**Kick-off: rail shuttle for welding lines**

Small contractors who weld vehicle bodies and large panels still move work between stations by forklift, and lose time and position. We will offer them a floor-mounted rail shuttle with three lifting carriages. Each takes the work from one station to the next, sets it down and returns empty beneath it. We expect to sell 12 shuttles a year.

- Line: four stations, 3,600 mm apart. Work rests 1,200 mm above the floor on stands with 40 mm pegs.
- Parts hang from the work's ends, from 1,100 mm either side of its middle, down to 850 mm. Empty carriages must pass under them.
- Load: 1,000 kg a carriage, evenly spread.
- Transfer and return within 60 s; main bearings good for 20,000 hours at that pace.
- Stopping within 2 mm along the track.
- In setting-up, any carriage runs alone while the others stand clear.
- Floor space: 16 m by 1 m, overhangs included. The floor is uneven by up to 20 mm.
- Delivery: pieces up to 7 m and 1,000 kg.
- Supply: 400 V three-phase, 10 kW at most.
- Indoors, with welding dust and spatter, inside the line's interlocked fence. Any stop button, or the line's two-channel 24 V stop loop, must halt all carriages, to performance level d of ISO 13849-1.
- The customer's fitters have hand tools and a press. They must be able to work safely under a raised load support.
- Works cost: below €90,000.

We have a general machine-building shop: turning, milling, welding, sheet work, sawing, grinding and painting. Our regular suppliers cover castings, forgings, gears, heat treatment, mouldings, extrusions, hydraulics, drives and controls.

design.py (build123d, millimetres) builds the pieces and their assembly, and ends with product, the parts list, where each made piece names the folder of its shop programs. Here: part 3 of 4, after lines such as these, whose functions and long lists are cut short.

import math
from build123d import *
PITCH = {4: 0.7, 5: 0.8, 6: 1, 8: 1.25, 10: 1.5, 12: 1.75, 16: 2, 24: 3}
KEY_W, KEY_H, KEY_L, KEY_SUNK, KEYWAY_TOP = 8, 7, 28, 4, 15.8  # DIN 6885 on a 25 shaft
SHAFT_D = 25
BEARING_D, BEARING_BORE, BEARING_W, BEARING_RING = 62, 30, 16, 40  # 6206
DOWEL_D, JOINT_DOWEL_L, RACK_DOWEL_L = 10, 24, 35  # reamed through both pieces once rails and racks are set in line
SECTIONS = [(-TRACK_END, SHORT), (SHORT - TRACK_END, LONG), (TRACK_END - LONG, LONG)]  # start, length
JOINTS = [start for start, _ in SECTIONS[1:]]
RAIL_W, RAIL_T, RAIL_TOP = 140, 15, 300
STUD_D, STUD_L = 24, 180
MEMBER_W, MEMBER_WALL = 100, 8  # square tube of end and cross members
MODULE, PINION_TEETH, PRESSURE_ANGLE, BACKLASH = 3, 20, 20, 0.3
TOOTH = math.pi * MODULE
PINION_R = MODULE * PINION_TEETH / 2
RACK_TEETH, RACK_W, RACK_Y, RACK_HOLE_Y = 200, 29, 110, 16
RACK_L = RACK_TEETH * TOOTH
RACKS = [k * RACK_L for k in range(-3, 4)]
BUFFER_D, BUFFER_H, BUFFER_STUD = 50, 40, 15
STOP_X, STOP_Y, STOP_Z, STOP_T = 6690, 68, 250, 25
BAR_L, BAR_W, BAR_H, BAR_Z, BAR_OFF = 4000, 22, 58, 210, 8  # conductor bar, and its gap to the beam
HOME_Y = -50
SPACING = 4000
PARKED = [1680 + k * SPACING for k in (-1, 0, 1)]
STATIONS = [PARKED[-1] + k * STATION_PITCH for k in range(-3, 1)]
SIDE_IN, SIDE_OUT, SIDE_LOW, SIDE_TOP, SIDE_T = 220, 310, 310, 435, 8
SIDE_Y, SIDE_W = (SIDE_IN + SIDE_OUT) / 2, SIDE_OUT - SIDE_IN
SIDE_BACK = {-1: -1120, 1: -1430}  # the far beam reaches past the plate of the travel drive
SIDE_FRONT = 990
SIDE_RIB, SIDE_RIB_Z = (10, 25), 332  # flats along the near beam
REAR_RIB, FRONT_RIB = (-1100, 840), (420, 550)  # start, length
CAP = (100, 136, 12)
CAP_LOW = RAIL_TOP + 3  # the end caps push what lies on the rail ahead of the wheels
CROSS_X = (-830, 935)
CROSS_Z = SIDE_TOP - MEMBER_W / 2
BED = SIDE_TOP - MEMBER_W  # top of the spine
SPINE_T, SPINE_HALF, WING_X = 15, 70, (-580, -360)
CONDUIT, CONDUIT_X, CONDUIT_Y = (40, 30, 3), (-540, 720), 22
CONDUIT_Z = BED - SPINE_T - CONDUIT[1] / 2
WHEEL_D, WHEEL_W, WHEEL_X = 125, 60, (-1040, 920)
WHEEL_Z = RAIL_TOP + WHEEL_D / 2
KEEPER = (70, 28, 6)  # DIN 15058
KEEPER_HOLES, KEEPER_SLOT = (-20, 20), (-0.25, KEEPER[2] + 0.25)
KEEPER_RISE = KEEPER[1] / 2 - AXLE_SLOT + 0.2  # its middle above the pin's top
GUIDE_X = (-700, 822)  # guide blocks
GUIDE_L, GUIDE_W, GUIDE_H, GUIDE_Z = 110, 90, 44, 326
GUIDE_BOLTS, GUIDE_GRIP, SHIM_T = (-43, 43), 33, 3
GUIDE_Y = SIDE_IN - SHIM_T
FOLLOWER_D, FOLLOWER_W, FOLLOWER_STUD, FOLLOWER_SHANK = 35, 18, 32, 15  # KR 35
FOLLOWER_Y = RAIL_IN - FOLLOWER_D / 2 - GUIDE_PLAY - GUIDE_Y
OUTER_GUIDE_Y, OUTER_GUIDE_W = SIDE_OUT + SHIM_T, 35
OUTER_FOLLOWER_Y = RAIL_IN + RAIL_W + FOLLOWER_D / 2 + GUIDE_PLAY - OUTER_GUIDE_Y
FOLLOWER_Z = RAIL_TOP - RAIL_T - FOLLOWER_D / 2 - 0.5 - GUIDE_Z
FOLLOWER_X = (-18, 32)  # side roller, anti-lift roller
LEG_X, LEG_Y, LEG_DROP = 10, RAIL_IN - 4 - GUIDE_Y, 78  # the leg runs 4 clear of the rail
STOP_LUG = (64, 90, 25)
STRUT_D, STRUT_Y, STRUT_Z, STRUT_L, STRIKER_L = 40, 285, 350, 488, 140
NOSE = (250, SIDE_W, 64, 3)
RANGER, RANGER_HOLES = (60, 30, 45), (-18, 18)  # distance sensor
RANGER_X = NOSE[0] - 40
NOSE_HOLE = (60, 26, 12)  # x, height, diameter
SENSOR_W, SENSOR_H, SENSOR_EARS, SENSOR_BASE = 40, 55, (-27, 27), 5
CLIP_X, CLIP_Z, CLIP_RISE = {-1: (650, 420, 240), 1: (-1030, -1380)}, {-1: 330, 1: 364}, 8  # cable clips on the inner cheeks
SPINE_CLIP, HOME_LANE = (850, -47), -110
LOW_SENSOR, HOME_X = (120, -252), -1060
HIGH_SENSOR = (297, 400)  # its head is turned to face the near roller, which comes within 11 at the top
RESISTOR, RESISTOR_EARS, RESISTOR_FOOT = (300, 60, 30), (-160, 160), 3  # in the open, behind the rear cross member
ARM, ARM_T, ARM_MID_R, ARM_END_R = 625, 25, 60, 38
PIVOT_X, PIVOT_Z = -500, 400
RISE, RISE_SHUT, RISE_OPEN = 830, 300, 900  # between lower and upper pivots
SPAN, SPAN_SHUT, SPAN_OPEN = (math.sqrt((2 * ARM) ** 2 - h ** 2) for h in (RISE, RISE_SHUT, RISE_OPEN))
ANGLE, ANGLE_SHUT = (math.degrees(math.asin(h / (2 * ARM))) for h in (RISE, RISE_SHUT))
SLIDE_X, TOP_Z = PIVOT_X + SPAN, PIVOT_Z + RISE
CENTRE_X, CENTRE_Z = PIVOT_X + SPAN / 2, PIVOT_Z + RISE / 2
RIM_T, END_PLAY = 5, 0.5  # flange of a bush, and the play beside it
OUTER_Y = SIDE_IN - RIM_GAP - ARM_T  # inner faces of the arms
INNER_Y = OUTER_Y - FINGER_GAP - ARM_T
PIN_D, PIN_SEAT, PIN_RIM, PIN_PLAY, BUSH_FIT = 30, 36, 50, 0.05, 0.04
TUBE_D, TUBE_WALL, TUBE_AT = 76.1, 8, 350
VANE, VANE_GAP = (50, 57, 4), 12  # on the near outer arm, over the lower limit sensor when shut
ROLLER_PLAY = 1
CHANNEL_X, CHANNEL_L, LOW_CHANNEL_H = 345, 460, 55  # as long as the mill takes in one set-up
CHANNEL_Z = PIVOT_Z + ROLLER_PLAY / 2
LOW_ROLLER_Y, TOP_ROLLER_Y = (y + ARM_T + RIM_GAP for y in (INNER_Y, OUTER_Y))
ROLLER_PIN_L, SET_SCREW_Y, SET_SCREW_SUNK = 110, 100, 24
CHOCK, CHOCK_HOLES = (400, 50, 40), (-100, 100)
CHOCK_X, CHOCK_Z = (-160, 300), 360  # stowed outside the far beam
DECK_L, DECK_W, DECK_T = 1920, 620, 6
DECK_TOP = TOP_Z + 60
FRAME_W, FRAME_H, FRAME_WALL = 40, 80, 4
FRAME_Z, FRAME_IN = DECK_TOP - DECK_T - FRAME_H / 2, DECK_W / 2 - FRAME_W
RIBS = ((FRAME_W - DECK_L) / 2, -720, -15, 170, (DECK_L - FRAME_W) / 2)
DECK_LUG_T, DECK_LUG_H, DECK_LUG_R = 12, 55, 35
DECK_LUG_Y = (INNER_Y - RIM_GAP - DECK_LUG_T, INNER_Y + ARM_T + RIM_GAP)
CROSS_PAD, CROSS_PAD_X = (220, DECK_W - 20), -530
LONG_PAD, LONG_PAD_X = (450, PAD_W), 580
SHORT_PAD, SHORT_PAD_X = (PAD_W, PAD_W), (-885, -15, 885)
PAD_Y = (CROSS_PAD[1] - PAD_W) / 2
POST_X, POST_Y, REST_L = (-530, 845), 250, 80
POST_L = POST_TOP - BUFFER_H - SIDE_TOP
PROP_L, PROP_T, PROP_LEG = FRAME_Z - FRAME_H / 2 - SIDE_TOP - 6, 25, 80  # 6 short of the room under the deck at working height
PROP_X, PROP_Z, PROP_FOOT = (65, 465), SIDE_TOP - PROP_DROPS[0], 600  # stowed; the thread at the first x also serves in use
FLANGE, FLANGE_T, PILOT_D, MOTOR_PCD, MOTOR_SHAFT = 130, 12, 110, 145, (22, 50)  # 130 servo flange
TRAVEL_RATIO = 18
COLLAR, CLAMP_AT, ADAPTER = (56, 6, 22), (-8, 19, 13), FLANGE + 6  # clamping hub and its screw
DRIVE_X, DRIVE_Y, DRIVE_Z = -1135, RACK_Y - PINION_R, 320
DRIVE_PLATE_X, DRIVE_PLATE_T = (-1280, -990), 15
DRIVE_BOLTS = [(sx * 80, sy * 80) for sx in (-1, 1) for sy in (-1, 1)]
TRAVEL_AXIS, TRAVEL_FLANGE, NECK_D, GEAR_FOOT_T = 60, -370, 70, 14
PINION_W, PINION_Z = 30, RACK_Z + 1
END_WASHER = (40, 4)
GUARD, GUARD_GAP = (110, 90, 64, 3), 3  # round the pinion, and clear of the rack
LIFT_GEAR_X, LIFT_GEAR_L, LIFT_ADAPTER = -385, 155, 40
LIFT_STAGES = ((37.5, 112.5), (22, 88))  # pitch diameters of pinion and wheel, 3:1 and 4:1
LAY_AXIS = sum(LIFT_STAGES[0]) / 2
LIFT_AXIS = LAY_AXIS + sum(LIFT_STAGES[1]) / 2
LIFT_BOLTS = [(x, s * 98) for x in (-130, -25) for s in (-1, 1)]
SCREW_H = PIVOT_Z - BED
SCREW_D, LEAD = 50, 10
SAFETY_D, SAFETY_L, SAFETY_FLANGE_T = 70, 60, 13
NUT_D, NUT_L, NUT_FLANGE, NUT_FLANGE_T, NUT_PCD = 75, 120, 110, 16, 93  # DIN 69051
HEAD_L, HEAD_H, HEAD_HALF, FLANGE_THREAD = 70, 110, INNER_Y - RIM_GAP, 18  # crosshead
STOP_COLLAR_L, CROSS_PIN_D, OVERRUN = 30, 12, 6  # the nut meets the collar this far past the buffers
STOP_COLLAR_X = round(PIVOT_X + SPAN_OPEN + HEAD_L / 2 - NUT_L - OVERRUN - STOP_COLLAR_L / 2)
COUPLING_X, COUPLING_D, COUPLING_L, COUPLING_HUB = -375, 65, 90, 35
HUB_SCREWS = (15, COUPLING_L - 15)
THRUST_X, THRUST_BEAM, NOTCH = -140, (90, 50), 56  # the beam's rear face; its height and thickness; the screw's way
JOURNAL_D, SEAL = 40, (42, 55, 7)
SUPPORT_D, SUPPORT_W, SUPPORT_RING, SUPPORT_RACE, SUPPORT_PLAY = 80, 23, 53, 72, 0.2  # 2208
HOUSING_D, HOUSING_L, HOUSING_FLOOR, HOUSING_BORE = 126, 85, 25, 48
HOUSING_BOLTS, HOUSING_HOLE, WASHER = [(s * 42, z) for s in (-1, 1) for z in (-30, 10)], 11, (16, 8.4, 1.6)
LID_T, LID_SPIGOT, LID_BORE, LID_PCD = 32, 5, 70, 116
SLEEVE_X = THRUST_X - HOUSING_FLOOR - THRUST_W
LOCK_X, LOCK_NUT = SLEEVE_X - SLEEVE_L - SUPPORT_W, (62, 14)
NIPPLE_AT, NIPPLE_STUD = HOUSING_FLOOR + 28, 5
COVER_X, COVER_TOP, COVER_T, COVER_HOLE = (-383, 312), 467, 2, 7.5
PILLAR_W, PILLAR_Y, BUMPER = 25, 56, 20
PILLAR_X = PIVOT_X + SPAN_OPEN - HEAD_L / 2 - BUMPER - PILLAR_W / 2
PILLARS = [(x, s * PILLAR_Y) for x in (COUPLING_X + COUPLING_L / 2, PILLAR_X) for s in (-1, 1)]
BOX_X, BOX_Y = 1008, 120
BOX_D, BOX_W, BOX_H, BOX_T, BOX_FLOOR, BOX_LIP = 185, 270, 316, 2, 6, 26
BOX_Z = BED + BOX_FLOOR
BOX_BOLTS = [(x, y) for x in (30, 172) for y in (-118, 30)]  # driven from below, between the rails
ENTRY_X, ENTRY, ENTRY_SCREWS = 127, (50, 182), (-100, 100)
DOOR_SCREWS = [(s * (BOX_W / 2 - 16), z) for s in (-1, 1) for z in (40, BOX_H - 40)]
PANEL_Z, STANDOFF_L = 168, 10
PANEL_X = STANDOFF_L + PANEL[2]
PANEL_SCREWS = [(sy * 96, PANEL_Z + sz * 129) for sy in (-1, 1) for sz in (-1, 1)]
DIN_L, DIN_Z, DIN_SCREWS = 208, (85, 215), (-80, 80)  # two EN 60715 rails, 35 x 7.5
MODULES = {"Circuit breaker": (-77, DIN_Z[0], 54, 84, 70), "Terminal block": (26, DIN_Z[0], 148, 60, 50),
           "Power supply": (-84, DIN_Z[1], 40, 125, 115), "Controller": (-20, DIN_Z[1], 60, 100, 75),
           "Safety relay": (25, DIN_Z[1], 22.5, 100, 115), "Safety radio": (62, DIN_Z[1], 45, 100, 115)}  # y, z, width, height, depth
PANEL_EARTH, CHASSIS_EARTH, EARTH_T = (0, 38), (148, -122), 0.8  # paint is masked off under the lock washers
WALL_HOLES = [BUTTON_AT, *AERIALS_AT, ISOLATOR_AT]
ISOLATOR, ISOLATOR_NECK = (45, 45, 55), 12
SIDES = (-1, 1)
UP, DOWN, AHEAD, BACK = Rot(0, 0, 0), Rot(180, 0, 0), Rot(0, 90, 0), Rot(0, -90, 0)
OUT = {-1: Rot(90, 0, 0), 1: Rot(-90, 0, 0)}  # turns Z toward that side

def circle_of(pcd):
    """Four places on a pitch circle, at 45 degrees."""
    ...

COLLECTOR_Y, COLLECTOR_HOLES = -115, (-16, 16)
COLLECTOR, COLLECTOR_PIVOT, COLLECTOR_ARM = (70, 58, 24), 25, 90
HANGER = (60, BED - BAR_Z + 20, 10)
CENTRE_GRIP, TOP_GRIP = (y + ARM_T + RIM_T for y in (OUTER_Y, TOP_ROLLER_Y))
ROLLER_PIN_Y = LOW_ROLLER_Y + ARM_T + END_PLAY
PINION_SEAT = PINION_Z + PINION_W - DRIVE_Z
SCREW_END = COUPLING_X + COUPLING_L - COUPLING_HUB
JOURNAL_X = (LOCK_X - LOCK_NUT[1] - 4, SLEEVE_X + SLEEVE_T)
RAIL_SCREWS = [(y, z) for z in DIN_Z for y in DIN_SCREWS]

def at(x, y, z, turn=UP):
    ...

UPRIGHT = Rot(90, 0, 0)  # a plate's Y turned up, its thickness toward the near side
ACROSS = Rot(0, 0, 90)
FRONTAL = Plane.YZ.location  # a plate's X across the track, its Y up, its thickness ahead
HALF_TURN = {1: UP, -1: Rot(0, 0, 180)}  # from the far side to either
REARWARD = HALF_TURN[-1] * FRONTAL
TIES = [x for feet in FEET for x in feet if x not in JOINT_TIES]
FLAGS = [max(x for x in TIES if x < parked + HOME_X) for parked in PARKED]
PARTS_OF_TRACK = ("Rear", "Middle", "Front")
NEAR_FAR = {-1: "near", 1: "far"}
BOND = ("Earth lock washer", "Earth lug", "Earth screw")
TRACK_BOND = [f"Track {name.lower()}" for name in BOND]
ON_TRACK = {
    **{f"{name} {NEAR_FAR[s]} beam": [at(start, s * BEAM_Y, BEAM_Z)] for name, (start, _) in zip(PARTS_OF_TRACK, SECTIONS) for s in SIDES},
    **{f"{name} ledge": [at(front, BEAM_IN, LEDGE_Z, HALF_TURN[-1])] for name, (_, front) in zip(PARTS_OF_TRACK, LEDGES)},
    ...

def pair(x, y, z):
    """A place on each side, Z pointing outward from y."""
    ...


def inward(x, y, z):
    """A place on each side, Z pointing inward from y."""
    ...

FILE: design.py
def on_carriage(parked):
    """The places of one carriage's pieces. Its pinion is turned to mesh where the carriage stands."""
    wheels = [at(x, s * SIDE_Y, WHEEL_Z, HALF_TURN[-s] * UPRIGHT) for x in WHEEL_X for s in SIDES]
    guides = [at(x, s * GUIDE_Y, GUIDE_Z, HALF_TURN[s]) for x in GUIDE_X for s in SIDES]
    outer_guides = [at(x, OUTER_GUIDE_Y, GUIDE_Z) for x in GUIDE_X]
    followers = [g * at(FOLLOWER_X[1], LEG_Y, FOLLOWER_Z, OUT[1]) for g in guides]
    followers += [g * at(FOLLOWER_X[0], y, -GUIDE_H / 2, DOWN) for y, blocks in ((FOLLOWER_Y, guides[1::2]), (OUTER_FOLLOWER_Y, outer_guides)) for g in blocks]
    resistor = at(CROSS_X[0] - MEMBER_W / 2, 0, CROSS_Z, REARWARD)
    housing = at(THRUST_X, 0, PIVOT_Z, REARWARD)
    posts = [at(x, s * POST_Y, SIDE_TOP) for x in POST_X for s in SIDES]
    outer, inner = (at(CENTRE_X, 0, CENTRE_Z, Rot(0, s * ANGLE, 0)) for s in SIDES)
    drive = at(DRIVE_X, DRIVE_Y, DRIVE_Z)
    output = drive * Rot(0, 0, 90 + math.degrees((parked + DRIVE_X) % TOOTH / PINION_R))
    travel = drive * at(TRAVEL_FLANGE, 0, TRAVEL_AXIS, AHEAD)
    gear = at(LIFT_GEAR_X, 0, PIVOT_Z)
    lift = gear * at(-LIFT_GEAR_L - LIFT_ADAPTER, 0, LIFT_AXIS, AHEAD)
    nut = SLIDE_X + HEAD_L / 2
    nose = at(SIDE_FRONT + CAP[2], -SIDE_Y, SIDE_LOW + NOSE[2])
    ranger = nose * Pos(RANGER_X, 0, -NOSE[3])
    sensors = [at(HOME_X, HOME_Y, DRIVE_Z - DRIVE_PLATE_T, DOWN), at(*LOW_SENSOR, SIDE_TOP), at(HIGH_SENSOR[0], -SIDE_IN, HIGH_SENSOR[1], OUT[1])]
    box = at(BOX_X, BOX_Y, BOX_Z)
    wall = [box * at(x, BOX_W / 2, z, OUT[1]) for x, z in WALL_HOLES]
    bearings = [w * Pos(0, 0, z) for w in wheels for z in (-WHEEL_W / 2, WHEEL_W / 2 - BEARING_W)]
    axles = [w * Pos(0, 0, SIDE_W / 2) for w in wheels]
    foot_pins = [at(PIVOT_X, s * SIDE_OUT, PIVOT_Z, HALF_TURN[s] * OUT[1]) for s in SIDES]
    deck_pins = [at(PIVOT_X, s * DECK_LUG_Y[0], TOP_Z, HALF_TURN[s] * UPRIGHT) for s in SIDES]
    keepers = [p * Pos(0, d / 2 + KEEPER_RISE) for d, pins in ((SHAFT_D, axles), (PIN_D, foot_pins + deck_pins)) for p in pins]
    rollers = inward(SLIDE_X, LOW_ROLLER_Y + ARM_T, PIVOT_Z) + pair(SLIDE_X, TOP_ROLLER_Y, TOP_Z)
    bosses = pair(CENTRE_X, INNER_Y + ARM_T, CENTRE_Z)
    arms = [outer * p for p in pair(0, OUTER_Y, 0)] + [inner * p for p in inward(0, INNER_Y + ARM_T, 0)]

    def on_screw(x, holes=((0, 0),), turn=AHEAD):
        return [at(x, y, PIVOT_Z + z, turn) for y, z in holes]

    def in_box(x, holes):
        return [box * at(x, y, z, FRONTAL) for y, z in holes]

    return {
        "Near inner cheek": [at(0, -SIDE_IN, SIDE_LOW, UPRIGHT)],
        "Near outer cheek": [at(0, SIDE_T - SIDE_OUT, SIDE_LOW, UPRIGHT)],
        "Far inner cheek": [at(0, SIDE_IN + SIDE_T, SIDE_LOW, UPRIGHT)],
        "Far outer cheek": [at(0, SIDE_OUT, SIDE_LOW, UPRIGHT)],
        "Near top strip": [at(0, -SIDE_Y, SIDE_TOP - SIDE_T)],
        "Far top strip": [at(0, SIDE_Y, SIDE_TOP - SIDE_T)],
        "Rear side rib": [at(REAR_RIB[0], -SIDE_OUT - SIDE_RIB[0] / 2, SIDE_RIB_Z)],
        "Front side rib": [at(FRONT_RIB[0], -SIDE_OUT - SIDE_RIB[0] / 2, SIDE_RIB_Z)],
        "End cap": [at(x, s * SIDE_Y, CAP_LOW + CAP[1] / 2, FRONTAL) for s in SIDES for x in (SIDE_BACK[s] - CAP[2], SIDE_FRONT)],
        "Cross member": [at(x, 0, CROSS_Z, ACROSS) for x in CROSS_X],
        "Service chock": [at(x, SIDE_OUT + CHOCK[2] / 2, CHOCK_Z, UPRIGHT) for x in CHOCK_X],
        "Chock screw": [at(x + hole, SIDE_OUT + CHOCK[2], CHOCK_Z, OUT[1]) for x in CHOCK_X for hole in CHOCK_HOLES],
        "Deck prop": [at(PROP_FOOT, y, PROP_Z - FRAME_W / 2, UPRIGHT) for y in (-SIDE_OUT, SIDE_OUT + PROP_T)],
        "Prop screw": [p for x in PROP_X for p in pair(x, SIDE_OUT + PROP_T, PROP_Z)],
        "Braking resistor": [resistor],
        "Resistor screw": [resistor * Pos(x, 0, RESISTOR_FOOT) for x in RESISTOR_EARS],
        "Spine": [at(0, 0, BED - SPINE_T)],
        "Drive plate": [drive * Pos(0, 0, -DRIVE_PLATE_T)],
        "Pinion guard": [at(DRIVE_X, RACK_Y - MODULE - GUARD_GAP - GUARD[2], DRIVE_Z - DRIVE_PLATE_T - GUARD[0], UPRIGHT * ACROSS)],
        "Stop lug": [at(x, STOP_Y, z - STOP_LUG[1] / 2, FRONTAL) for x, z in zip(LUG_X, (DRIVE_Z - DRIVE_PLATE_T, BED - SPINE_T))],
        "Thrust beam": on_screw(THRUST_X, turn=FRONTAL),
        "Conduit": [at(sum(CONDUIT_X) / 2, s * CONDUIT_Y, CONDUIT_Z) for s in SIDES],
        "Conduit bush": [at(x, s * CONDUIT_Y, CONDUIT_Z, HALF_TURN[end]) for x, end in zip(CONDUIT_X, SIDES) for s in SIDES],
        "Cable clip": [at(*SPINE_CLIP, BED - SPINE_T, DOWN), at(CROSS_X[0], HOME_LANE, BED, DOWN),
                       *[at(x, s * SIDE_IN, CLIP_Z[s], OUT[-s]) for s in SIDES for x in CLIP_X[s]]],
        "Collector hanger": [at(CROSS_X[1], COLLECTOR_Y + HANGER[2], BED - HANGER[1] / 2, UPRIGHT)],
        "Collector": [at(CROSS_X[1], COLLECTOR_Y, BAR_Z, UPRIGHT)],
        "Collector arm": [at(CROSS_X[1] + s * COLLECTOR_PIVOT, COLLECTOR_Y, BAR_Z, UPRIGHT * HALF_TURN[s]) for s in SIDES],
        "Collector screw": [at(CROSS_X[1] + x, COLLECTOR_Y + HANGER[2], BAR_Z, OUT[1]) for x in COLLECTOR_HOLES],
        "Cover pillar": [at(x, y, BED) for x, y in PILLARS],
        "Pillar screw, thread lock": [at(x, y, BED - SPINE_T, DOWN) for x, y in PILLARS],
        "Lift buffer": [at(PILLAR_X + PILLAR_W / 2, s * PILLAR_Y, PIVOT_Z, AHEAD) for s in SIDES],
        "Buffer strut": [at(SIDE_BACK[1] - CAP[2], STRUT_Y, STRUT_Z, BACK)],
        "Strut buffer": [at(SIDE_BACK[1] - CAP[2] - STRUT_L, STRUT_Y, STRUT_Z, BACK)],
        "Striker": [at(SIDE_FRONT + CAP[2], STRUT_Y, STRUT_Z, AHEAD)],
        "Nose": [nose],
        "Grommet": [nose * at(NOSE_HOLE[0], NOSE[1] / 2, NOSE_HOLE[1] - NOSE[2], OUT[1])],
        "Distance sensor": [ranger],
        "Nose screw": [ranger * Pos(x, 0, NOSE[3]) for x in RANGER_HOLES],
        "Proximity sensor": sensors,
        "Sensor screw": [s * Pos(x, 0, SENSOR_BASE) for s in sensors for x in SENSOR_EARS],
        "Rest post": posts,
        "Rest buffer": [p * Pos(0, 0, POST_L) for p in posts],
        "Post screw": [p * at(0, 0, -SIDE_T, DOWN) for p in posts],
        "Wheel": [w * Pos(0, 0, -WHEEL_W / 2) for w in wheels],
        "Wheel bearing outer": bearings,
        "Wheel bearing inner": bearings,
        "Bearing spacer": [w * Pos(0, 0, BEARING_W - WHEEL_W / 2) for w in wheels],
        "Wheel spacer": [w * turn * Pos(0, 0, -WHEEL_W / 2) for w in wheels for turn in (UP, DOWN)],
        "Wheel axle": axles,
        "Keeper": keepers,
        "Keeper screw, thread lock": [p * Pos(x, 0, KEEPER[2]) for two in zip(keepers[::2], keepers[1::2]) for x in KEEPER_HOLES for p in two],
        "Guide block": guides,
        "Outer guide block": outer_guides,
        "Outer guide screw": [g * at(x, OUTER_GUIDE_W, 0, OUT[1]) for g in outer_guides for x in GUIDE_BOLTS],
        "Guide shim": [g * OUT[1] for g in guides] + [g * OUT[-1] for g in outer_guides],
        "Guide screw": [g * at(x, -GUIDE_GRIP, 0, OUT[-1]) for g in guides for x in GUIDE_BOLTS],
        "Follower stud": followers,
        "Follower ring": followers,
        "Lower channel": inward(CHANNEL_X + CHANNEL_L / 2, SIDE_IN, CHANNEL_Z),
        # travel drive
        "Travel gearbox": [drive],
        "Travel gearbox screw": [drive * Pos(x, y, GEAR_FOOT_T) for x, y in DRIVE_BOLTS],
        "Travel output": [output],
        "Travel input": [travel],
        "Travel motor": [travel],
        "Travel rotor": [travel],
        "Pinion": [output * Pos(0, 0, PINION_SEAT - PINION_W)],
        "End washer": [output * at(0, 0, PINION_SEAT - PINION_W, DOWN)],
        "Pinion screw, thread lock": [output * at(0, 0, PINION_SEAT - PINION_W - END_WASHER[1], DOWN)],
        "Key": [*on_screw(COUPLING_X + COUPLING_HUB / 2), *on_screw(SCREW_END + COUPLING_HUB / 2)],
        "Motor screw": [m * at(x, y, -FLANGE_T, DOWN) for m in (travel, lift) for x, y in circle_of(MOTOR_PCD)],
        "Clamping screw": [m * at(*CLAMP_AT, BACK) for m in (travel, lift)],
        "Adapter plug": [m * at(-ADAPTER / 2, *CLAMP_AT[1:], BACK) for m in (travel, lift)],
        # lift drive
        "Lift gearbox": [gear],
        "Lift gearbox screw": [gear * Pos(x, y, GEAR_FOOT_T - SCREW_H) for x, y in LIFT_BOLTS],
        "Lift output": [gear * AHEAD],
        "Lift layshaft": [gear * at(0, 0, LAY_AXIS, AHEAD)],
        "Lift input": [lift],
        "Lift motor": [lift],
        "Lift rotor": [lift],
        "Coupling": on_screw(COUPLING_X),
        "Hub screw, thread lock": [at(COUPLING_X + x, 0, PIVOT_Z + SHAFT_D / 2 + 16) for x in HUB_SCREWS],
        "Ball screw": on_screw(0),
        "Stop collar": on_screw(STOP_COLLAR_X),
        "Collar pin": [at(STOP_COLLAR_X, 0, PIVOT_Z - SAFETY_D / 2)],
        "Ball nut": on_screw(nut),
        "Safety nut": on_screw(nut + NUT_FLANGE_T),
        "Grease nipple": [at(nut + NUT_FLANGE_T / 2, 0, PIVOT_Z + NUT_FLANGE / 2), at(THRUST_X - NIPPLE_AT, 0, PIVOT_Z + HOUSING_D / 2)],
        "Flange screw": on_screw(nut + NUT_FLANGE_T + SAFETY_FLANGE_T, circle_of(NUT_PCD)),
        "Crosshead": on_screw(SLIDE_X),
        "Set screw, thread lock": [at(SLIDE_X, s * SET_SCREW_Y, PIVOT_Z + PIN_D / 2 - 2 + 16) for s in SIDES],
        "Support bearing outer": on_screw(LOCK_X + SUPPORT_W / 2),
        "Support bearing inner": on_screw(LOCK_X + SUPPORT_W / 2),
        "Thrust bearing outer": [housing * Pos(0, 0, HOUSING_FLOOR)],
        "Thrust bearing inner": on_screw(SLEEVE_X),
        "Thrust sleeve": on_screw(SLEEVE_X),
        "Lock nut": on_screw(LOCK_X, turn=BACK),
        "Thrust housing": [housing],
        "Shaft seal": [housing * Pos(0, 0, 1)],
        "Thrust lid": [housing * Pos(0, 0, HOUSING_L)],
        "Lid screw": [housing * Pos(x, y, HOUSING_L + LID_T) for x, y in circle_of(LID_PCD)],
        "Housing washer": on_screw(THRUST_X + THRUST_BEAM[1], HOUSING_BOLTS),
        "Housing screw": on_screw(THRUST_X + THRUST_BEAM[1] + WASHER[2], HOUSING_BOLTS),
        "Screw cover": [at(COVER_X[0], 0, COVER_TOP + COVER_T)],
        "Cover screw": [at(x, y, COVER_TOP + COVER_T) for x, y in PILLARS],
        # scissor
        "Arm": arms,
        "Limit vane": [outer * Rot(0, ANGLE_SHUT, 0) * Pos(LOW_SENSOR[0] - PIVOT_X - SPAN_SHUT / 2, -OUTER_Y - ARM_T - VANE[1] / 2,
                                                           SIDE_TOP + SENSOR_H + VANE_GAP - PIVOT_Z - RISE_SHUT / 2)],
        "Outer tube": [outer * at(TUBE_AT, -OUTER_Y, 0, OUT[1])],
        "Inner tube": [inner * at(-TUBE_AT, -INNER_Y, 0, OUT[1])],
        "Centre tube": [inner * at(0, -INNER_Y, 0, OUT[1])],
        "Centre boss": bosses,
        "Pivot bush": [arm * Pos(x, 0, 0) for arm in arms for x in (-ARM, ARM)],
        "Centre bush": pair(CENTRE_X, OUTER_Y, CENTRE_Z) + bosses,
        "Centre shaft": [at(CENTRE_X, 0, CENTRE_Z, OUT[1])],
        "Centre circlip": pair(CENTRE_X, CENTRE_GRIP + END_PLAY, CENTRE_Z),
        "Foot pin": foot_pins,
        "Deck pin": deck_pins,
        "Roller pin": [at(SLIDE_X, s * ROLLER_PIN_Y, PIVOT_Z, OUT[-s]) for s in SIDES],
        "Top axle": [at(SLIDE_X, 0, TOP_Z, OUT[1])],
        "Arm roller": rollers,
        "Roller bush": rollers,
        "Pin circlip": pair(SLIDE_X, TOP_GRIP + END_PLAY, TOP_Z),
        # deck
        "Deck side": [at(0, s * (FRAME_IN + FRAME_W / 2), FRAME_Z) for s in SIDES],
        "Deck rib": [at(x, 0, FRAME_Z, ACROSS) for x in RIBS],
        "Tube cap": [at(e * (DECK_L / 2 - FRAME_WALL), s * (FRAME_IN + FRAME_W / 2), FRAME_Z, Rot(0, e * 90, 0)) for s in SIDES for e in SIDES],
        "Deck plate": [at(0, 0, DECK_TOP - DECK_T)],
        "Deck lug": [at(PIVOT_X, s * (y + DECK_LUG_T / 2) + DECK_LUG_T / 2, TOP_Z, UPRIGHT) for y in DECK_LUG_Y for s in SIDES],
        "Upper channel": [at(CHANNEL_X + CHANNEL_L / 2, s * FRAME_IN, TOP_Z - ROLLER_PLAY / 2, OUT[-s]) for s in SIDES],
        "Rest bracket": [at(x, s * FRAME_IN, TOP_Z - ROLLER_PLAY / 2, OUT[-s]) for s in SIDES for x in POST_X],
        "Cross pad": [at(CROSS_PAD_X, 0, DECK_TOP)],
        "Long pad": [at(LONG_PAD_X, s * PAD_Y, DECK_TOP) for s in SIDES],
        "Short pad": [at(x, s * PAD_Y, DECK_TOP) for x in SHORT_PAD_X for s in SIDES],
        # control box
        "Box floor": [box * Pos(0, 0, -BOX_FLOOR)],
        "Box shell": [box],
        "Box roof": [box * Pos(BOX_D / 2, 0, BOX_H)],
        "Box screw": [box * at(x, y, -BOX_FLOOR - SPINE_T, DOWN) for x, y in BOX_BOLTS],
        "Box door": in_box(BOX_D, [(0, BOX_H / 2)]),
        "Door nut": [box * at(BOX_D - BOX_T, y, z, BACK) for y, z in DOOR_SCREWS],
        "Door screw": in_box(BOX_D + BOX_T, DOOR_SCREWS),
        "Standoff": in_box(0, PANEL_SCREWS),
        "Mounting panel": in_box(STANDOFF_L, [(0, PANEL_Z)]),
        "Panel screw": in_box(PANEL_X, PANEL_SCREWS),
        **{name: [*in_box(PANEL_X + i * EARTH_T, [PANEL_EARTH]), box * at(*CHASSIS_EARTH, -BOX_FLOOR - SPINE_T - i * EARTH_T, DOWN)]
           for i, name in enumerate(BOND)},
        "DIN rail": in_box(PANEL_X, [(0, z) for z in DIN_Z]),
        "Unit screw": in_box(PANEL_X + 1, RAIL_SCREWS),
        **{name: in_box(PANEL_X, [size[:2]]) for name, size in MODULES.items()},
        "Cable entry": [box * Pos(ENTRY_X, 0, 0)],
        "Entry screw": [box * at(ENTRY_X, y, -BOX_FLOOR, DOWN) for y in ENTRY_SCREWS],
        "Stop button": wall[:1],
        "Antenna": wall[1:3],
        "Panel nut": [w * at(0, 0, -BOX_T, DOWN) for w in wall[:3]],
        "Isolator": wall[3:],
        "Isolator handle": wall[3:],
    }


LUG_X = (DRIVE_PLATE_X[0] + 10, CROSS_X[1] - 20)  # rear faces of the stop lugs
ON_CARRIAGES = [on_carriage(parked) for parked in PARKED]


def copies(name, piece):
    """Every copy of a piece: on the track, or carriage by carriage."""
    places = ON_TRACK.get(name) or [Pos(parked, 0, 0) * p for parked, on in zip(PARKED, ON_CARRIAGES) for p in on[name]]
    return [place * piece for place in places]


def named(name, k=None):
    """The names of a piece's copies on the track, or on carriage k."""
    count = len(ON_TRACK[name] if k is None else ON_CARRIAGES[k][name])
    return [f"{name}-{(k or 0) * count + i + 1}" for i in range(count)]


def on_section(name, section, side=0):
    """The copies of a track piece that stand on one section, and on one side if it is given."""
    start, length = SECTIONS[section]
    return [c for c, p in zip(named(name), ON_TRACK[name]) if start <= p.position.X < start + length and p.position.Y * side >= 0]


# ================================================================ what each piece is
S235, S355, C45, CRMO = "mild steel S235", "structural steel S355", "steel C45", "alloy steel 42CrMo4"
DC01, GALVANISED, BRONZE = "steel DC01", "galvanised steel DX51D", "phosphor bronze"
ORANGE, BLUE, NAVY, SLATE, GREEN = "#c07d14 paint", "#24407e paint", "#2c3652 paint", "#4c587a paint", "#1d5a4c paint"
GREY, DARK, LIGHT, BLACKENED = "#747472 paint", "#555556 paint", "#9a9da3 paint", "blackened steel"
MADE = {
    (S235, ORANGE): [*[f"{part} {side} beam" for part in PARTS_OF_TRACK for side in NEAR_FAR.values()], "Tie", "Joint tie", "End member",
                     "Home flag", "Near top strip", "Far top strip", "Spine", "Conduit", "Collector hanger", "Cover pillar", "Deck side",
                     "Deck rib", "Tube cap", "Deck lug", "Rest bracket", "Service chock", "Rear side rib", "Front side rib"],
    (S355, ORANGE): ["Short rail", "Long rail", "Foot lug", "Near inner cheek", "Near outer cheek", "Far inner cheek", "Far outer cheek",
                     "Cross member", "Stop lug", "Deck prop"],
    (S235, BLUE): ["Foot plate", "Foot boss", "End stop", "Stop brace", "Drive plate", "Pinion guard", "Limit vane", "Box floor"],
    (S355, BLUE): ["Arm", "Inner tube", "Outer tube", "Centre tube", "Centre boss", "Lower channel", "Upper channel", "Thrust beam"],
    (DC01, BLUE): ["Box shell", "Box roof"],
    (DC01, SLATE): ["Box door"],
    (S235, NAVY): ["End plate", "Nose"],
    (S235, DARK): [*[f"{part} ledge" for part in PARTS_OF_TRACK], "Joint plate", "End cap", "Buffer strut", "Striker", "Cross pad",
                   "Long pad", "Short pad"],
    (S235, GREY): ["Deck plate"],
    (S235, GREEN): ["Rest post"],
    (DC01, LIGHT): ["Screw cover"],
    (S235, "zinc steel"): ["Splice plate", "Keeper"],
    (S355, BLACKENED): ["Guide block", "Outer guide block"],
    (C45, BLACKENED): ["Crosshead", "Thrust housing", "Thrust lid", "Thrust sleeve", "Stop collar", "End washer", "Wheel spacer", "Bearing spacer",
                       "Wheel axle"],
    (CRMO, BLACKENED): ["Wheel", "Arm roller", "Centre shaft", "Top axle", "Foot pin", "Deck pin", "Roller pin"],
    ("case-hardening steel 16MnCr5", BLACKENED): ["Pinion"],
    (GALVANISED, "zinc steel"): ["Mounting panel", "Guide shim"],
}
STANDARD = {
    "ISO4762 M4x8": ["Unit screw", "Earth screw"],
    "ISO4762 M5x12": ["Sensor screw", "Resistor screw"],
    "ISO4762 M5x16": ["Entry screw", "Nose screw"],
    "ISO4762 M5x40": ["Lid screw"],
    "ISO4762 M6x20": ["Box screw", "Clamping screw"],
    "ISO4762 M6x30": ["Conductor screw", "Collector screw"],
    "ISO4762 M8x16": ["Keeper screw, thread lock"],
    "ISO4762 M8x20": ["End plate screw", "Pinion screw, thread lock"],
    "ISO4762 M8x30": ["Rack screw", "Motor screw", "Pillar screw, thread lock"],
    "ISO4762 M8x35": ["Prop screw"],
    "ISO4762 M8x45": ["Guide screw"],
    "ISO4762 M8x50": ["Chock screw", "Outer guide screw"],
    "ISO4762 M8x65": ["Housing screw"],
    "ISO4762 M10x25": ["Post screw", "Travel gearbox screw"],
    "ISO4762 M10x30": ["Lift gearbox screw"],
    "ISO4762 M10x45": ["Flange screw"],
    "ISO7380 M5x10": ["Door screw", "Panel screw"],
    "ISO7380 M6x12": ["Cover screw", "Track earth screw", "Hanger screw", "Radio base screw"],
    "ISO4026 M8x16": ["Set screw, thread lock", "Hub screw, thread lock"],
    "ISO4017 M12x35": ["Joint bolt"],
    "ISO4017 M16x25": ["Splice bolt"],
    "ISO4032 M12": ["Joint nut"],
    f"ISO4032 M{STUD_D}": ["Levelling nut", "Top nut"],
    f"ROD M{STUD_D}x{STUD_L}": ["Levelling stud"],
    "CLINCH M5": ["Door nut"],
    f"STANDOFF M5x{STANDOFF_L}": ["Standoff"],
    "ISO7089 M8": ["Housing washer"],
    f"ISO2338 {DOWEL_D}x{JOINT_DOWEL_L}": ["Splice dowel", "Joint dowel"],
    f"ISO2338 {DOWEL_D}x{RACK_DOWEL_L}": ["Rack dowel"],
}


def thread(d, start, end, male=False, pitch=None):
    return {"male": male, "d": d, "pitch": pitch or PITCH[d], "from": start, "to": end}


def bought(name, finish, material, grams, *threads):
    return {"bought": name, "finish": finish, "material": material, "grams": grams, **({"threads": threads} if threads else {})}


SERVO = "with built-in drive, safe torque off, absolute encoder and 24 V holding brake"
TRAVEL_SERVO = f"servo motor 400 V 1.3 kW 1500 rpm 8.3 N m, {SERVO} 12 N m"
LIFT_SERVO = f"servo motor 400 V 2 kW 2000 rpm 9.5 N m, {SERVO} 20 N m"
TRAVEL_UNIT = f"right-angle hypoid gearbox {TRAVEL_RATIO}:1, 400 N m, splined output, lip seals"
LIFT_UNIT = "parallel-shaft helical gearbox 12:1, 200 N m, lip seals"
BALL_SCREW = f"ball screw {SCREW_D} x {LEAD} with ten-turn flange nut, Ca 140 kN, wipers and safety nut, end machined"
THRUST_BEARING = "thrust ball bearing 53409 with sphered seat washer U409, 45 x 105 x 46, Ca 130 kN"
SUPPORT_BEARING = "self-aligning ball bearing 2208-2RS, 40 x 80 x 23"
WHEEL_BEARING = "ball bearing 6206-2RS, 30 x 62 x 16"
DOUBLE_COLLECTOR = "double current collector on floating arms, two sprung shoes on each of L1 L2 L3 PE, 400 V 25 A"
PIVOT_BUSH = "self-lubricating flanged bronze bush 30 x 36 x 30"
FOLLOWER = "cam follower KR35-PP"
PU_BUFFER = "polyurethane buffer 50 x 40, M10 stud"
BUFFER_THREAD = thread(10, (0, 0, 0), (0, 0, -BUFFER_STUD), True)
CLAMP_THREAD = thread(6, (1, *CLAMP_AT[1:]), (17, *CLAMP_AT[1:]))
BOUGHT = {
    "Rack": bought(f"gear rack module {MODULE}, {RACK_W} x {RACK_W}, {RACK_TEETH} teeth, hardened", BLACKENED, C45, 11000),
    "Conductor bar": bought("conductor bar, 4 poles, 400 V 40 A, 4 m", "green plastic", "PVC", 7000),
    "Bar connector": bought("plug-in joint connector for conductor bar, 4 poles, 400 V 40 A", "dark grey plastic", "PVC", 60),
    "Bar end cap": bought("insulating end cap for conductor bar", "dark grey plastic", "PVC", 40),
    "Bar hanger": bought("sliding hanger clip for conductor bar", "black plastic", "PA6", 22),
    "Feed box": bought("end feed with supply terminals and cable gland M25, 400 V 32 A", "dark grey plastic", "PVC", 450),
    "Safety radio base": bought("safety radio base station 24 V 4 W, two-way, PL e, with antenna and M12 connector", "yellow plastic", "PC-ABS V0", 400),
    "Collector": bought(DOUBLE_COLLECTOR, "black plastic", "PA6-GF30", 200, *[thread(6, (x, 0, 0), (x, 0, 22)) for x in COLLECTOR_HOLES]),
    "Collector arm": bought(DOUBLE_COLLECTOR, "black plastic", "PA6-GF30", 180),
    "End buffer": bought(PU_BUFFER, "#24407e plastic", "TPU", 130, BUFFER_THREAD),
    "Strut buffer": bought(PU_BUFFER, "#9a9da3 plastic", "TPU", 130, BUFFER_THREAD),
    "Rest buffer": bought(PU_BUFFER, "#2a7560 plastic", "TPU", 130, BUFFER_THREAD),
    "Lift buffer": bought("polyurethane buffer 20 x 20, M6 stud", "black plastic", "TPU", 14, thread(6, (0, 0, 0), (0, 0, -10), True)),
    "Distance sensor": bought("laser distance sensor 24 V 2 W, 0.2 to 10 m, M12 plug", "black plastic", "ABS", 110,
                              *[thread(5, (x, 0, 0), (x, 0, -15)) for x in RANGER_HOLES]),
    "Proximity sensor": bought("inductive limit sensor 40 x 40, 24 V 0.4 W, flush, range 20, turnable head, M12 plug", "#3a2a30 plastic", "PBT-GF30", 140),
    "Follower stud": bought(FOLLOWER, "steel", "bearing steel 100Cr6", 95, thread(16, (0, 0, -FOLLOWER_SHANK), (0, 0, -FOLLOWER_STUD), True, 1.5)),
    "Follower ring": bought(FOLLOWER, "steel", "bearing steel 100Cr6", 75),
    "Travel motor": bought(TRAVEL_SERVO, LIGHT, "aluminium A380", 10500),
    "Travel rotor": bought(TRAVEL_SERVO, "steel", C45, 3500),
    "Lift motor": bought(LIFT_SERVO, "#b9c0c4 paint", "aluminium A380", 10400),
    "Lift rotor": bought(LIFT_SERVO, "steel", C45, 3000),

    "Travel gearbox": bought(TRAVEL_UNIT, BLUE, "cast iron", 17000,
                             *[thread(8, (TRAVEL_FLANGE, y, TRAVEL_AXIS + z), (TRAVEL_FLANGE + 20, y, TRAVEL_AXIS + z)) for y, z in circle_of(MOTOR_PCD)]),
    "Travel input": bought(TRAVEL_UNIT, "steel", C45, 1500, CLAMP_THREAD),
    "Travel output": bought(TRAVEL_UNIT, "steel", C45, 2500, thread(8, (0, 0, PINION_SEAT - PINION_W + 0.5), (0, 0, PINION_SEAT - PINION_W + 20.5))),
    "Lift gearbox": bought(LIFT_UNIT, BLUE, "cast iron", 17000,
                           *[thread(8, (-LIFT_GEAR_L - LIFT_ADAPTER, y, LIFT_AXIS + z), (20 - LIFT_GEAR_L - LIFT_ADAPTER, y, LIFT_AXIS + z))
                             for y, z in circle_of(MOTOR_PCD)]),
    "Lift input": bought(LIFT_UNIT, "steel", C45, 700, CLAMP_THREAD),
    "Adapter plug": bought("sealing plug 12", "black plastic", "HDPE", 1),
    "Lift layshaft": bought(LIFT_UNIT, "steel", C45, 1600),
    "Lift output": bought(LIFT_UNIT, "steel", C45, 3800),
    "Coupling": bought("jaw coupling size 28, 160 N m, bores 25 with keyways", "steel", C45, 1700,
                       *[thread(8, (-COUPLING_D / 2, 0, z), (-SHAFT_D / 2, 0, z)) for z in HUB_SCREWS]),
    "Ball screw": bought(BALL_SCREW, "steel", "hardened shaft steel", 15000, thread(JOURNAL_D, (0, 0, LOCK_X + 3), (0, 0, JOURNAL_X[0]), True, 1.5)),
    "Ball nut": bought(BALL_SCREW, "steel", "bearing steel 100Cr6", 3000,
                       thread(6, (-NUT_FLANGE / 2, 0, NUT_FLANGE_T / 2), (NIPPLE_STUD + 3 - NUT_FLANGE / 2, 0, NUT_FLANGE_T / 2))),
    "Safety nut": bought(BALL_SCREW, "bronze", BRONZE, 1600),
    "Grease nipple": bought("grease nipple DIN 71412 A M6", "zinc steel", C45, 3, thread(6, (0, 0, 0), (0, 0, -NIPPLE_STUD), True)),
    "Thrust bearing outer": bought(THRUST_BEARING, "steel", "bearing steel 100Cr6", 1150),
    "Thrust bearing inner": bought(THRUST_BEARING, "steel", "bearing steel 100Cr6", 550),
    "Support bearing outer": bought(SUPPORT_BEARING, "steel", "bearing steel 100Cr6", 190),
    "Support bearing inner": bought(SUPPORT_BEARING, "steel", "bearing steel 100Cr6", 320),
    "Wheel bearing outer": bought(WHEEL_BEARING, "steel", "bearing steel 100Cr6", 135),
    "Wheel bearing inner": bought(WHEEL_BEARING, "steel", "bearing steel 100Cr6", 65),
    "Shaft seal": bought("radial shaft seal DIN 3760 42 x 55 x 7", "black rubber", "rubber NBR", 14),
    "Lock nut": bought("slotted lock nut M40 x 1.5, self-locking", BLACKENED, C45, 170, thread(JOURNAL_D, (0, 0, 0), (0, 0, LOCK_NUT[1]), pitch=1.5)),
    "Key": bought(f"parallel key DIN 6885 A {KEY_W} x {KEY_H} x {KEY_L}", "steel", C45, 12),
    "Pivot bush": bought(PIVOT_BUSH, "bronze", BRONZE, 120),
    "Roller bush": bought(PIVOT_BUSH, "bronze", BRONZE, 120),
    "Centre bush": bought("self-lubricating flanged bronze bush 60 x 70 x 30", "bronze", BRONZE, 320),
    "Pin circlip": {**bought("circlip DIN 471 30 x 1.5", BLACKENED, "spring steel", 4), "flexible": True},
    "Centre circlip": {**bought("circlip DIN 471 60 x 2", BLACKENED, "spring steel", 14), "flexible": True},
    "Braking resistor": bought("aluminium-clad braking resistor 100 ohm 500 W, IP65, with thermal cut-out", "aluminium", "aluminium 6063-T6", 1100),
    "DIN rail": bought("DIN rail EN 60715 35 x 7.5", "zinc steel", DC01, 70),
    "Terminal block": bought("terminal block L1 L2 L3 PE, 400 V 32 A, with separate outgoing, 24 V and signal terminals, rail clip",
                             "light grey plastic", "PA6 V0", 350),
    "Circuit breaker": bought("circuit breaker, 3 poles, 400 V C16, rail clip", "white plastic", "PA6 V0", 350),
    "Power supply": bought("power supply 400 V to 24 V 5 A, rail clip", "aluminium", "aluminium 5052-H32", 450),
    "Safety relay": bought("safety relay 24 V, two channels, rail clip", "yellow plastic", "PA6 V0", 180),
    "Safety radio": bought("safety radio 24 V 4 W, two-way, two channels, PL e, rail clip", "yellow plastic", "PA6 V0", 380),
    "Isolator": bought("isolator switch, 3 poles, 400 V 20 A, for a 22 hole", "dark grey plastic", "PA6 V0", 130,
                       thread(22, (0, 0, -BOX_T), (0, 0, ISOLATOR_NECK), True, 1.5)),
    "Isolator handle": bought("lockable handle with collar M22", "black plastic", "PA6", 35, thread(22, (0, 0, 0), (0, 0, ISOLATOR_NECK + 2), pitch=1.5)),
    "Controller": bought("motion controller 24 V 8 W with inputs, fieldbus and antenna socket, rail clip", "light grey plastic", "PC-ABS V0", 250),
    "Earth lug": bought("earth ring terminal M4, 2.5 mm2", "tin", "copper", 1),
    "Earth lock washer": bought("serrated lock washer DIN 6798 A 4.3", "zinc steel", "spring steel", 0.2),
    "Track earth lug": bought("earth ring terminal M6, 6 mm2", "tin", "copper", 3),
    "Track earth lock washer": bought("serrated lock washer DIN 6798 A 6.4", "zinc steel", "spring steel", 0.4),
    "Cable clip": bought("self-adhesive cable tie base 25 x 25 with tie", "black plastic", "PA6", 2),
    "Collar pin": bought(f"slotted pin ISO 8752 {CROSS_PIN_D} x {SAFETY_D}", BLACKENED, "spring steel", 38),
    "Grommet": bought("rubber grommet for a 12 hole", "black rubber", "rubber", 1),
    "Conduit bush": bought("cable bush for tube 40 x 30", "black plastic", "PA6", 2),
    "Cable entry": bought("cable entry frame with strain-relief grommets and M5 inserts", "black plastic", "PA6 V0", 150,
                          *[thread(5, (0, y, 0), (0, y, 10)) for y in ENTRY_SCREWS]),
    "Stop button": bought("emergency stop button 22 mm, two NC contacts, 24 V", "red plastic", "PA6", 70, thread(22, (0, 0, 0), (0, 0, -35), True, 1.5)),
    "Antenna": bought("puck antenna 2.4 and 5 GHz, M22", "black plastic", "ASA", 50, thread(22, (0, 0, 0), (0, 0, -12), True, 1.5)),
    "Panel nut": bought("panel nut M22 x 1.5", "black plastic", "PA6", 3, thread(22, (0, 0, 0), (0, 0, 6), pitch=1.5)),
}
PIECES = {
    **{name: {"folder": name.lower().replace(" ", "_"), "material": material, "finish": finish}
       for (material, finish), names in MADE.items() for name in names},
    **{name: {"bought": size} for size, names in STANDARD.items() for name in names},
    **BOUGHT,
}

# ================================================================ motion
X, Y, Z = (1, 0, 0), (0, 1, 0), (0, 0, 1)
GAP = SPACING - (SIDE_FRONT - SIDE_BACK[1] + 2 * CAP[2] + STRUT_L + BUFFER_H + STRIKER_L)  # buffer to striker
RUN_BACK = BUFFER_H - STOP_X - PARKED[0] - LUG_X[0]
RUN_AHEAD = STOP_X - BUFFER_H - PARKED[-1] - LUG_X[1] - STOP_LUG[2]
LOWERED, RAISED = SPAN_SHUT - SPAN, SPAN_OPEN - SPAN  # the nut's travel to its buffers: the deck sinks 530 or rises 70
CARRIAGES = range(len(PARKED))
REACHES = [(RUN_BACK - k * GAP, RUN_AHEAD + (CARRIAGES[-1] - k) * GAP) for k in CARRIAGES]  # with the others parked at the track's ends
PICK_UP, SET_DOWN = ([STATIONS[k + step] - PARKED[k] for k in CARRIAGES] for step in (0, 1))


def mechanism(k):
    """Bodies, joints, loops, couples, stops and drives of carriage k."""
    parked, no = PARKED[k], k + 1
    out = {key: [] for key in ("joints", "loops", "couples", "stops")} | {"bodies": {}}
    carriage, travel, lift = f"carriage {no}", f"travel {no}", f"lift {no}"
    head, outer, inner, deck = (f"{name} {no}" for name in ("crosshead", "outer arms", "inner arms", "deck"))

    def n(*names):
        return [copy for name in names for copy in named(name, k)]

    def hinge(name, on, members, piece, i=0, moves=None, **more):
        """A body that turns about the Z axis of a given piece."""
        axis = (Pos(parked, 0, 0) * ON_CARRIAGES[k][piece][i]).z_axis
        out["bodies"][moves or name] = members
        out["joints"].append({"name": name, "type": "hinge", "on": on, "moves": moves or name, "at": tuple(axis.position),
                              "axis": [abs(round(v)) for v in axis.direction], **more})

    def couple(follows, drive, between, **how):
        out["couples"].append({"follows": follows, "drive": drive, "between": between, **how})

    def rail_under(piece, i):
        p = ON_CARRIAGES[k][piece][i].position
        return on_section("Long rail", sum(parked + p.X > joint for joint in JOINTS), p.Y)[0]

    reach = REACHES[k]
    others = {f"travel {other + 1}": REACHES[other][other > k] for other in CARRIAGES if other != k}
    out["joints"] += [
        {"name": travel, "type": "slide", "on": "track", "moves": carriage, "at": (parked, 0, RAIL_TOP), "axis": X, "range": reach, "after": others},
        {"name": lift, "type": "slide", "on": carriage, "moves": head, "at": (parked + SLIDE_X, 0, PIVOT_Z), "axis": X, "range": [RAISED, LOWERED]}]
    arm, bush = n("Arm"), n("Pivot bush")
    out["bodies"][head] = n("Crosshead", "Ball nut", "Safety nut", "Flange screw", "Set screw, thread lock", "Roller pin") + n("Grease nipple")[:1]
    # Centre shaft and top axle are free to turn; each is listed with one of its neighbours
    hinge(f"foot pivot {no}", carriage, arm[:2] + bush[:4] + n("Centre bush")[:2]
          + n("Outer tube", "Limit vane", "Centre shaft", "Centre circlip", "Top axle", "Pin circlip"), "Foot pin", moves=outer)
    hinge(f"centre pivot {no}", outer, arm[2:] + bush[4:] + n("Centre bush")[2:] + n("Inner tube", "Centre tube", "Centre boss"), "Centre shaft", moves=inner)
    hinge(f"deck pivot {no}", inner, n(*DECK_WELDMENT, "Deck pin") + n("Keeper")[6:] + n("Keeper screw, thread lock")[12:], "Deck pin", moves=deck)
    # The deck lies on both upper rollers; the loop names the near one
    out["loops"] += [{"between": [inner, head], "at": (parked + SLIDE_X, 0, PIVOT_Z), "axis": Y},
                     {"between": [deck, f"arm roller {no}c"], "type": "slot", "at": (parked + SLIDE_X, 0, TOP_Z), "axis": Y, "along": X}]
    # Wheels run over all three sections, and name the rail that they stand on; upper and guide rollers roll too, uncoupled
    for i, letter in enumerate("abcd"):
        wheel, roller = f"wheel {no}{letter}", f"arm roller {no}{letter}"
        hinge(wheel, carriage, [n("Wheel")[i], *n("Wheel bearing outer")[2 * i:2 * i + 2]], "Wheel", i)
        couple(wheel, travel, [n("Wheel")[i], rail_under("Wheel", i)], friction=True)
        hinge(roller, head if i < 2 else outer, [n("Arm roller")[i], n("Roller bush")[i]], "Arm roller", i)
        if i < 2:
            couple(roller, lift, [n("Arm roller")[i], n("Lower channel")[i]], friction=True)
    for i, letter in enumerate("abcdefgh"):
        hinge(f"guide roller {no}{letter}", carriage, [n("Follower ring")[i]], "Follower ring", i)
    hinge(f"pinion {no}", carriage, n("Travel output", "Pinion", "End washer", "Pinion screw, thread lock"), "Travel output")
    hinge(f"travel rotor {no}", carriage, n("Travel input", "Travel rotor") + n("Clamping screw")[:1], "Travel rotor")
    hinge(f"ball screw {no}", carriage, n("Ball screw", "Lift output", "Coupling", "Hub screw, thread lock", "Support bearing inner", "Thrust bearing inner")
          + n("Lock nut", "Thrust sleeve", "Stop collar", "Collar pin", "Key"), "Coupling")
    hinge(f"lift layshaft {no}", carriage, n("Lift layshaft"), "Lift layshaft")
    hinge(f"lift rotor {no}", carriage, n("Lift input", "Lift rotor") + n("Clamping screw")[1:], "Lift rotor")
    # The pinion runs over several butted lengths of rack; the couple names the one that it stands in
    rack = named("Rack")[round((parked + DRIVE_X - RACKS[0]) / RACK_L)]
    couple(f"pinion {no}", travel, [*n("Pinion"), rack], ratio=math.degrees(1 / PINION_R))
    couple(f"travel rotor {no}", f"pinion {no}", n("Travel input", "Travel output"), ratio=TRAVEL_RATIO, unit=True)
    couple(f"ball screw {no}", lift, n("Ball screw", "Ball nut"), ratio=-360 / LEAD, unit=True)
    couple(f"lift layshaft {no}", f"ball screw {no}", n("Lift layshaft", "Lift output"), ratio=-LIFT_STAGES[0][1] / LIFT_STAGES[0][0], unit=True)
    couple(f"lift rotor {no}", f"lift layshaft {no}", n("Lift input", "Lift layshaft"), ratio=-LIFT_STAGES[1][1] / LIFT_STAGES[1][0], unit=True)
    out["stops"] += [{"joint": lift, "at": RAISED, "between": [*n("Crosshead"), n("Lift buffer")[0]]},
                     {"joint": lift, "at": LOWERED, "between": [n("Rest bracket")[0], n("Rest buffer")[0]]}]
    for end in (0, -1):
        if k == CARRIAGES[end]:
            between = [n("Stop lug")[end], named("End buffer")[end]]
        else:
            between = named("Strut buffer", k - end) + named("Striker", k - end - 1)
        out["stops"].append({"joint": travel, "at": reach[end], "between": between})
    # Travel: 8.3 N m x 18 x 0.85 on a 30 mm radius. The motor's peak of 23 N m gives 350 N m and its brake 255, of the gear unit's 400.
    # Lift: 9.5 N m x 12 x 0.95 x 0.9 on a 10 mm lead. Shut and loaded it needs 49 kN, or 5.6 N m of the brake's 20.
    # Fully loaded both ways its mean is 26.3 kN over 56 turns in 50 s: L10 is 30,000 h for the thrust bearing and 37,000 h for the nut.
    # The deck sinks by its weight; in that direction the drive pushes with 2 kN at most.
    out["drives"] = [{"joint": travel, "by": n("Travel motor", "Travel rotor"), "rated": 4000, "peak": 6500, "speed": 250, "brake": True},
                     {"joint": lift, "by": n("Lift motor", "Lift rotor"), "rated": 60000, "peak": 90000, "speed": 27, "brake": True}]
    moving = {copy for members in out["bodies"].values() for copy in members}
    out["bodies"] = {carriage: [copy for copy in n(*ON_CARRIAGES[k]) if copy not in moving], **out["bodies"]}
    return out


DECK_WELDMENT = ("Deck plate", "Deck side", "Deck rib", "Tube cap", "Deck lug", "Upper channel", "Rest bracket", "Cross pad", "Long pad", "Short pad")
MECHANISMS = [mechanism(k) for k in CARRIAGES]


# ================================================================ joins and order of assembly
def each(these, those, how="weld"):
    return [[a, b, how] for a in these for b in those]


def in_pairs(these, those, how="weld"):
    """Joins the first list, in equal shares, to the copies of the second."""
    return [[a, those[i * len(those) // len(these)], how] for i, a in enumerate(these)]


def put(these, way=None, travel=0):
    """A step; a negative travel comes from the other side."""
    if way is None:
        return {"put": list(these)}
    return {"put": list(these), "from": [v * math.copysign(1, travel) for v in way], "travel": abs(travel)}


def led(these, *moves):
    return {"put": list(these), "path": moves}


def both(these, travel):
    """Copies that alternate near and far come from outside, or with a negative travel from inside."""
    return [put(these[i::2], Y, s * travel) for i, s in enumerate(SIDES)]


def group(name, *steps):
    return {"group": name, "steps": list(steps)}


def build_track():
    joins, order = in_pairs(named("Foot boss"), named("Foot plate")), []
    for i, part in enumerate(PARTS_OF_TRACK):
        def n(*names, side=0):
            return [copy for name in names for copy in on_section(name, i, side)]

        beams = [f"{part} {side} beam-1" for side in NEAR_FAR.values()]
        ties, rails, angle = n("Tie", "Joint tie", "End member"), n("Short rail", "Long rail"), named(f"{part} ledge")
        joins += each(ties, beams) + in_pairs(rails, beams) + each(angle + n("End stop"), beams[1:]) + each(n("End stop"), angle)
        joins += in_pairs(n("Foot lug", side=-1) + n("Foot lug", side=1), beams)
        feet = list(zip(n("Foot plate"), n("Foot boss"), n("Levelling stud"), n("Levelling nut")))
        order += [group(f"{part} foot {j}", put(foot[:1]), *[put([copy], Z, 200) for copy in foot[1:]]) for j, foot in enumerate(feet, 1)]
        steps = [put(beams[1:]), put(angle, Y, -100), put(n("End stop"), Y, -200), put(ties, Y, -100), put(beams[:1], Y, -100), put(rails, Z, 50),
                 *both(n("Foot lug"), 50), put(n("Home flag", "Stop brace"), Z, 200),
                 put([f"@{part} foot {j + 1}" for j in range(len(feet))], Z, -100), put(n("Top nut"), Z, 150)]
        order.append(group(f"{part} section", *[step for step in steps if step["put"]]))
    joins += [[flag, named("Tie")[TIES.index(x)], "weld"] for flag, x in zip(named("Home flag"), FLAGS)]
    joins += [[named("Stop brace")[end], named(name)[end], "weld"] for end in (0, -1) for name in ("End stop", "Tie")]
    order.append(put(["@Rear section"]))
    for i, part in enumerate(PARTS_OF_TRACK[1:]):
        bolts = named("Splice bolt")[8 * i:8 * i + 8]
        order += [put(named("Splice plate")[2 * i:2 * i + 2], X, 160), *both(bolts[:4], 50), put([f"@{part} section"], X, 160), *both(bolts[4:], 50)]
    order += [put(named("Joint plate"), Z, 150), put(named("Joint bolt"), Z, 170), put(named("Joint nut"), Z, -60)]
    order += [*both(named("Splice dowel"), 50), put(named("Joint dowel"), Z, 170)]
    order += [put([rack], Z, 120) for rack in named("Rack")] + [put(named("Rack screw"), Z, 120), put(named("Rack dowel"), Z, 120)]
    splices, bars, connectors = named("Splice plate"), named("Conductor bar"), named("Bar connector")
    joins += [join for i in range(2) for join in in_pairs(named("Splice dowel")[i::2], splices[i::2], "press")]
    joins += in_pairs(named("Joint dowel"), named("Joint plate"), "press") + in_pairs(named("Rack dowel"), named("Rack"), "press")
    before, behind = named("Feed box") + connectors, connectors + named("Bar end cap")
    joins += in_pairs(before, bars, "press") + in_pairs(behind, bars, "press")
    order += [led(named("Feed box"), (0, 40, 0), (0, 0, 170)), put(named("Conductor screw"), Y, 80)]
    for i, (bar, end) in enumerate(zip(bars, behind)):
        order += [group(f"bar {i + 1}", put([bar]), put(named("Bar hanger")[4 * i:4 * i + 4], X, BAR_L), put([end], X, 30)),
                  led([f"@bar {i + 1}"], (25, 0, 0), (0, 40, 0), (0, 0, 170)), put(named("Hanger screw")[4 * i:4 * i + 4], Y, 80)]
    order += [put(named("Safety radio base"), Y, 40), put(named("Radio base screw"), Y, 60)]
    order += [led(named(name), (0, 60, 0), (0, 0, 150)) for name in TRACK_BOND]
    for i, s in enumerate(SIDES):
        order += [put(named("End plate")[i:i + 1], X, s * 30), put(named("End plate screw")[3 * i:3 * i + 3], X, s * 40),
                  led(named("End buffer")[i:i + 1], (-s * 30, 0, 0), (0, 0, 100))]
    return joins, order
